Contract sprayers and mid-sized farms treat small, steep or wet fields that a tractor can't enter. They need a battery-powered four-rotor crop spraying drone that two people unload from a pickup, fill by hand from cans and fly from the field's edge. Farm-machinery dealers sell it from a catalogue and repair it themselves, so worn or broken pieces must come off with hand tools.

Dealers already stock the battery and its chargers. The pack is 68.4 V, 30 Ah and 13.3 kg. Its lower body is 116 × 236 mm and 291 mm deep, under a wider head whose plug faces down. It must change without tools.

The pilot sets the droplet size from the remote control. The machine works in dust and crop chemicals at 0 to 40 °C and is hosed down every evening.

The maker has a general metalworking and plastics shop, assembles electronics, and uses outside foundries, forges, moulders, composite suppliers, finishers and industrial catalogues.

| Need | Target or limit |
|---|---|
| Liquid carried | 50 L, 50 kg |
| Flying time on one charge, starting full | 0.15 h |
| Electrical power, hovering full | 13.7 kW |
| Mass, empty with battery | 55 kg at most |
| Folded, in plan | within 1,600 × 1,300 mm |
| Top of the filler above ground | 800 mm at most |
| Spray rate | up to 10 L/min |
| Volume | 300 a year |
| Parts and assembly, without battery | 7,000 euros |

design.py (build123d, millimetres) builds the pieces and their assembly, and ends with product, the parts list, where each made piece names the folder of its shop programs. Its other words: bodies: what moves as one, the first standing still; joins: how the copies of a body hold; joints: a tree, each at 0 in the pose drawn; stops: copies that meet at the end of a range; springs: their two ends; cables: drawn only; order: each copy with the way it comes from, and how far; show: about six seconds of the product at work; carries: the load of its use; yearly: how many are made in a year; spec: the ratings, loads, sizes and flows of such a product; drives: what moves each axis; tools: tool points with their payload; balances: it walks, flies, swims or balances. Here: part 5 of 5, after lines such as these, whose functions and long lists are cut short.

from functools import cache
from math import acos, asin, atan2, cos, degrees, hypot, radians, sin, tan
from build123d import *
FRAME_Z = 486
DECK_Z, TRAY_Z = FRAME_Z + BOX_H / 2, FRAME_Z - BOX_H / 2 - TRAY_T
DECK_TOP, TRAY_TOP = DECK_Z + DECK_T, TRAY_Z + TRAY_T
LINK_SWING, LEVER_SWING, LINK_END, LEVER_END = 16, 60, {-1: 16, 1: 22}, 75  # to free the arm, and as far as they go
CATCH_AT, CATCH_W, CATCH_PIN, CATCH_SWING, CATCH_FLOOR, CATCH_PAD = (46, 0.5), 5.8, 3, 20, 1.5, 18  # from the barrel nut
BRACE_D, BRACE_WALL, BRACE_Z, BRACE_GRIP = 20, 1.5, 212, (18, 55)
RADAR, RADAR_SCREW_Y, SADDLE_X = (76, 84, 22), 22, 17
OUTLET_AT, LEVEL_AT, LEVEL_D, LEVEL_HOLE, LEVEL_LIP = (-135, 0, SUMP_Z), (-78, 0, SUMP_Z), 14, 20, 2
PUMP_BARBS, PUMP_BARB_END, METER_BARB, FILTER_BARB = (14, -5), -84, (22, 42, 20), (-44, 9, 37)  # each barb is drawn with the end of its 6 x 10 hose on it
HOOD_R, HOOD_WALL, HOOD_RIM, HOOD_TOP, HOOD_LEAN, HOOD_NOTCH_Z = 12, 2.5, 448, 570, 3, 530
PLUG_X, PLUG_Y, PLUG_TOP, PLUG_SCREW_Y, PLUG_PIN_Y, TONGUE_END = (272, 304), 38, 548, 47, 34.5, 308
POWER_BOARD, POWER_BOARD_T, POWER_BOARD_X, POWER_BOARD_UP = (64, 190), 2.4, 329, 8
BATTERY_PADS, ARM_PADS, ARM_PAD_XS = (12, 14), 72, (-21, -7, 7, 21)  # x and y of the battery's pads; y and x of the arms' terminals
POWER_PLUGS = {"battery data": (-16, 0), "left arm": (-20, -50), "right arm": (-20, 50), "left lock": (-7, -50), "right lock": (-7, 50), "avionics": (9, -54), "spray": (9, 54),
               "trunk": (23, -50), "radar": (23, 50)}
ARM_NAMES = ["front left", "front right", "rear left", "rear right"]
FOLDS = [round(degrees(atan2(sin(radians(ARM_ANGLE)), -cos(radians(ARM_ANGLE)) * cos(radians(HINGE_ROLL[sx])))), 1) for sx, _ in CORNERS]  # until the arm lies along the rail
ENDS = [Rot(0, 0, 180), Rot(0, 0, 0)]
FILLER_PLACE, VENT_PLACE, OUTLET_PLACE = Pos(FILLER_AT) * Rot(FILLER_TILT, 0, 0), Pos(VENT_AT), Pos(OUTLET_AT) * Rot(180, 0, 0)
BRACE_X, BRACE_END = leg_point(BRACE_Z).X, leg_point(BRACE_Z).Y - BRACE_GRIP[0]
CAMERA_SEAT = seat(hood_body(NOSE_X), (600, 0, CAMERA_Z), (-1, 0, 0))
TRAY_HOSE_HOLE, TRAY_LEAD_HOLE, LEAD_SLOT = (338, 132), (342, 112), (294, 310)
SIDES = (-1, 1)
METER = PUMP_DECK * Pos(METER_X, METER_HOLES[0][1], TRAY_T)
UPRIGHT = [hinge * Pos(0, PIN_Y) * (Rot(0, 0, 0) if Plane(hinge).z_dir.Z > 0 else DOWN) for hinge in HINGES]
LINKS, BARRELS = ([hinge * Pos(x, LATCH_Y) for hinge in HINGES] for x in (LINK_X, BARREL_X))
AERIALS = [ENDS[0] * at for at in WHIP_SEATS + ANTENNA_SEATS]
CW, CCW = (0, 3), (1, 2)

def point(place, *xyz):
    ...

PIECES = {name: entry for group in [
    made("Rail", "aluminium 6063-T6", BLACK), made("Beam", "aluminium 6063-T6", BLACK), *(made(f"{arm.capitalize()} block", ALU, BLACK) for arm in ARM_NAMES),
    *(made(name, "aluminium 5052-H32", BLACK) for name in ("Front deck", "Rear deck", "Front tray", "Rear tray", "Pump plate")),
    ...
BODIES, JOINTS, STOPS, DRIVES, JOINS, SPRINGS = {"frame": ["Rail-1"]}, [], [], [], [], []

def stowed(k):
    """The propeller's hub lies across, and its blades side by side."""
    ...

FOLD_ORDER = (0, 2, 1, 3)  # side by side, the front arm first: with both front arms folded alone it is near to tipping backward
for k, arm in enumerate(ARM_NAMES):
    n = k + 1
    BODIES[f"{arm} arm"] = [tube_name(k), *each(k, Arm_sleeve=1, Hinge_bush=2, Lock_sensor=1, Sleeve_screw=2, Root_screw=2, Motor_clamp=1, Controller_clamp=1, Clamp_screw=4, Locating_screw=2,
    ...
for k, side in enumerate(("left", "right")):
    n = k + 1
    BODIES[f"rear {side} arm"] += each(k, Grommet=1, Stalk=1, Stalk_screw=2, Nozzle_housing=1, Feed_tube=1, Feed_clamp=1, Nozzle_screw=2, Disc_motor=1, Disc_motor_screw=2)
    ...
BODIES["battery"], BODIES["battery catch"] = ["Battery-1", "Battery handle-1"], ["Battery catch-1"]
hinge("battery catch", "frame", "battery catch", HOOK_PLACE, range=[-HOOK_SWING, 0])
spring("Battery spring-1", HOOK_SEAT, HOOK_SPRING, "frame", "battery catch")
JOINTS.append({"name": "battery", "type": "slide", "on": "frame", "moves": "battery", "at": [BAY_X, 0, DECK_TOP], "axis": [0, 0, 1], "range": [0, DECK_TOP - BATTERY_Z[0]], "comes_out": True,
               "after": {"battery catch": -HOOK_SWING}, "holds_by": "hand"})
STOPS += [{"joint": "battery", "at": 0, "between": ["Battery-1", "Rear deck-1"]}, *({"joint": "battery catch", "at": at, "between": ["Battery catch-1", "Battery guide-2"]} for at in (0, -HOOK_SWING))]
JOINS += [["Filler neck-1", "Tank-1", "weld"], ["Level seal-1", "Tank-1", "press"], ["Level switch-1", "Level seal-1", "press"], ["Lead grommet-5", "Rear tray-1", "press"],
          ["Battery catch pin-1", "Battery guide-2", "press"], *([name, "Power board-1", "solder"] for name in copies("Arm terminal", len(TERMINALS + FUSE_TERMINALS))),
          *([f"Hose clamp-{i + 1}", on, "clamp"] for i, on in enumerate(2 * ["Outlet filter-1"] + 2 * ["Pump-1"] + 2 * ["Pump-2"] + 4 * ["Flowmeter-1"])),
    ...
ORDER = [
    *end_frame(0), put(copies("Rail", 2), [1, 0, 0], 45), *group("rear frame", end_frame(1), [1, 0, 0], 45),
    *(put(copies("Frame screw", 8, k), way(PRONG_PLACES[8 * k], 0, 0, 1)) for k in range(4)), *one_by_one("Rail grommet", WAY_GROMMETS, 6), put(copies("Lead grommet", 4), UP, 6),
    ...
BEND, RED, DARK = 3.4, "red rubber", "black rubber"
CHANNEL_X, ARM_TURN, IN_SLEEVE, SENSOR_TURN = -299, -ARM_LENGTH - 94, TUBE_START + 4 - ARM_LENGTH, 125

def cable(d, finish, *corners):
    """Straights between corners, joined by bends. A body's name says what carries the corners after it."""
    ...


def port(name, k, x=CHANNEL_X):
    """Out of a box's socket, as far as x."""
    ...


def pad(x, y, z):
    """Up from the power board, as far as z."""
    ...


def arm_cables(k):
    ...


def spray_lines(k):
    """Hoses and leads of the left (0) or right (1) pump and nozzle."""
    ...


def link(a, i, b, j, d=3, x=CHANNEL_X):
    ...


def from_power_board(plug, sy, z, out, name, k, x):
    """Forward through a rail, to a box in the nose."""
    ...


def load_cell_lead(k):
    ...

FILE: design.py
def antenna_leads(k):
    """Each has slack, so that the hood can be lifted far enough to unscrew its plug."""
    sy, whip, antenna = 2 * k - 1, AERIALS[k], AERIALS[2 + k]
    receiver, radio, z = port("RTK receiver", 1 + k, CHANNEL_X - 8), port("Radio", 2 * k, CHANNEL_X - 4), HOOD_TOP - 21
    inner = point(whip, 0, 0, -60)
    return [cable(2, DARK, point(antenna, 0, 0, -10), point(antenna, 0, 0, z - HOOD_TOP), (-360, sy * 150, z), (-360, receiver[1][1], z), (*receiver[1][:2], z), *receiver[::-1]),
            cable(2, DARK, point(whip, 0, 0, -10), inner, (-340, radio[1][1], DECK_Z - 12), (*radio[1][:2], DECK_Z - 12), *radio[::-1])]


def other_cables():
    top = (DECK_TOP + PLUG_TOP) / 2
    front_radar, meter, camera = port("CAN hub", 1), port("CAN hub", 2), port("Radio", 3, CHANNEL_X + 1)
    meter_side, meter_end = point(METER, 46, 0, 17), point(METER, -46, 0, 17)
    radar_x, data, rear_radar = BRACE_X + SADDLE_X + 4, pad(*POWER_PLUGS["battery data"], 0)[0], pad(*POWER_PLUGS["radar"], 6)
    return [*(cable(10.5, finish, (PLUG_X[1], y, top + 2), (POWER_BOARD_X + BATTERY_PADS[0], y, top + 2), pad(BATTERY_PADS[0], y, 0)[0])
              for y, finish in ((-BATTERY_PADS[1], DARK), (BATTERY_PADS[1], RED))),
            cable(3, DARK, (PLUG_X[1], 0, top), (PLUG_X[1] + 13, 0, top), (PLUG_X[1] + 13, 0, 505), (data[0], 0, 485), data),
            from_power_board("avionics", -1, 8, 3, "Power module", 0, CHANNEL_X), from_power_board("spray", 1, 8, 3, "Spray driver", 5, CHANNEL_X),
            from_power_board("trunk", -1, -2, 3, "CAN hub", 7, CHANNEL_X + 1),
            link("Power module", 2, "CAN hub", 0, 3.5), link("CAN hub", 4, "Spray driver", 0), link("CAN hub", 12, "Flight controller", 2), link("Power module", 1, "Flight controller", 1, 3, CHANNEL_X + 2),
            link("Flight controller", 0, "Radio", 1), link("Flight controller", 5, "RTK receiver", 0),
            cable(3, DARK, *front_radar, (*front_radar[1][:2], 425), (-radar_x, front_radar[1][1], 385), (-radar_x, front_radar[1][1], BRACE_Z + RADAR[1] / 2 + 8)),
            cable(3, DARK, *meter, (*meter[1][:2], 410), (meter_side[0], 8, 370), (meter_side[0], 8, meter_side[2]), meter_side),
            cable(3, DARK, point(Pos(LEVEL_AT), 0, 0, -14), point(Pos(LEVEL_AT), 0, 0, -30), (-120, 60, 150), (-262, 128, 185), (meter_end[0], 128, meter_end[2]), meter_end),
            cable(3, DARK, point(ENDS[0] * CAMERA_SEAT, 0, 0, 0), point(ENDS[0] * CAMERA_SEAT, 0, 0, -25), (-345, camera[1][1], DECK_Z - 13), (*camera[1][:2], DECK_Z - 13), *camera[::-1]),
            cable(3, DARK, (radar_x - 2, RADAR[0] / 2 + 4, BRACE_Z), (radar_x - 2, 150, BRACE_Z), (326, 146, 370), (*TRAY_LEAD_HOLE, 430), (*TRAY_LEAD_HOLE, FRAME_Z + 6), *rear_radar[::-1])]


# Supply rails
#     socket; 35 mm2 pair; power board, with a 125 A fuse for each arm, rated 80 V against a full battery's 75.6 V. What else hangs on this rail is rated 100 V, and the battery takes what the rotors give back.
#       The motors run sensorless. Each controller measures its three phase currents, limits them at 150 A and trips on a short; it makes its own 12 V for gates, logic and lamp.
#     Spray driver: 9 A, and 10 A from a spent battery, by a 1 mm2 pair, fused at 15 A on the board. It drives both pumps and both discs, by a three-core lead each.
#     Power module: 2 A, fused at 3 A on the board.
#   12 V, 8 A: power module to the CAN hub, and with the bus to the flowmeter and the radars; the rear one by the trunk and the board.
#   5 V, 3 A: power module to the flight controller, which supplies the RTK receiver and the radio, and that the camera.
# Inputs
#   CAN hub: load cells, arm lock sensors (the rear ones by the trunk), battery data. Flowmeter: level switch. Radio: camera, both whips, and the remote's motor stop. RTK receiver: both antennas.
CABLES = [*(line for k in range(4) for line in (*arm_cables(k), load_cell_lead(k))), *(line for k in (0, 1) for line in (*spray_lines(k), *antenna_leads(k))), *other_cables()]

AT_WORK = {**{f"{arm} rotor": (-1 if k in CW else 1) * 1440 for k, arm in enumerate(ARM_NAMES)}, "left disc": 3600, "right disc": -3600, "left pump": 2160, "right pump": 2160}

product = {
    "name": "Four-rotor crop spraying drone, 50 L",
    "yearly": 300,
    "pieces": PIECES,
    "bodies": BODIES,
    "joins": JOINS,
    "joints": JOINTS,
    "stops": STOPS,
    "springs": SPRINGS,
    "drives": DRIVES,
    "tools": [{"on": "Tank-1", "at": [-55, 0, 400], "payload_kg": 50}],
    "balances": True,
    "cables": CABLES,
    "order": ORDER,
    "carries": [{"on": ["Tank-1"], "newtons": 490}],
    "show": [
        {"light": True, "move": AT_WORK, "seconds": 3.5, "steady": True},
        {"move": {f"{arm} catch": -CATCH_SWING for arm in ARM_NAMES}, "seconds": 0.2},
        {"move": {**{joint: angle + AT_WORK.get(joint, 0) for k in range(4) for joint, angle in stowed(k).items()}, **{f"{arm} lever": -LEVER_SWING for arm in ARM_NAMES}}, "seconds": 0.8},
        {"move": {f"{arm} link": -LINK_SWING for arm in ARM_NAMES}, "seconds": 0.3},
        *({"move": {f"{ARM_NAMES[k]} fold": FOLDS[k]}, "seconds": 0.6} for k in FOLD_ORDER),
    ],
    "spec": {"grams": 47400, "volts": 68.4, "watts": 13700, "run_hours": 0.15,
             "flows": [{"of": "water", "bar": 0.05, "in": [-55, 0, 400], "out": point(OUTLET_PLACE, FILTER_BARB[0] + 2, side * FILTER_BARB[1], FILTER_BARB[2]), "bore": 5} for side in SIDES]},
}
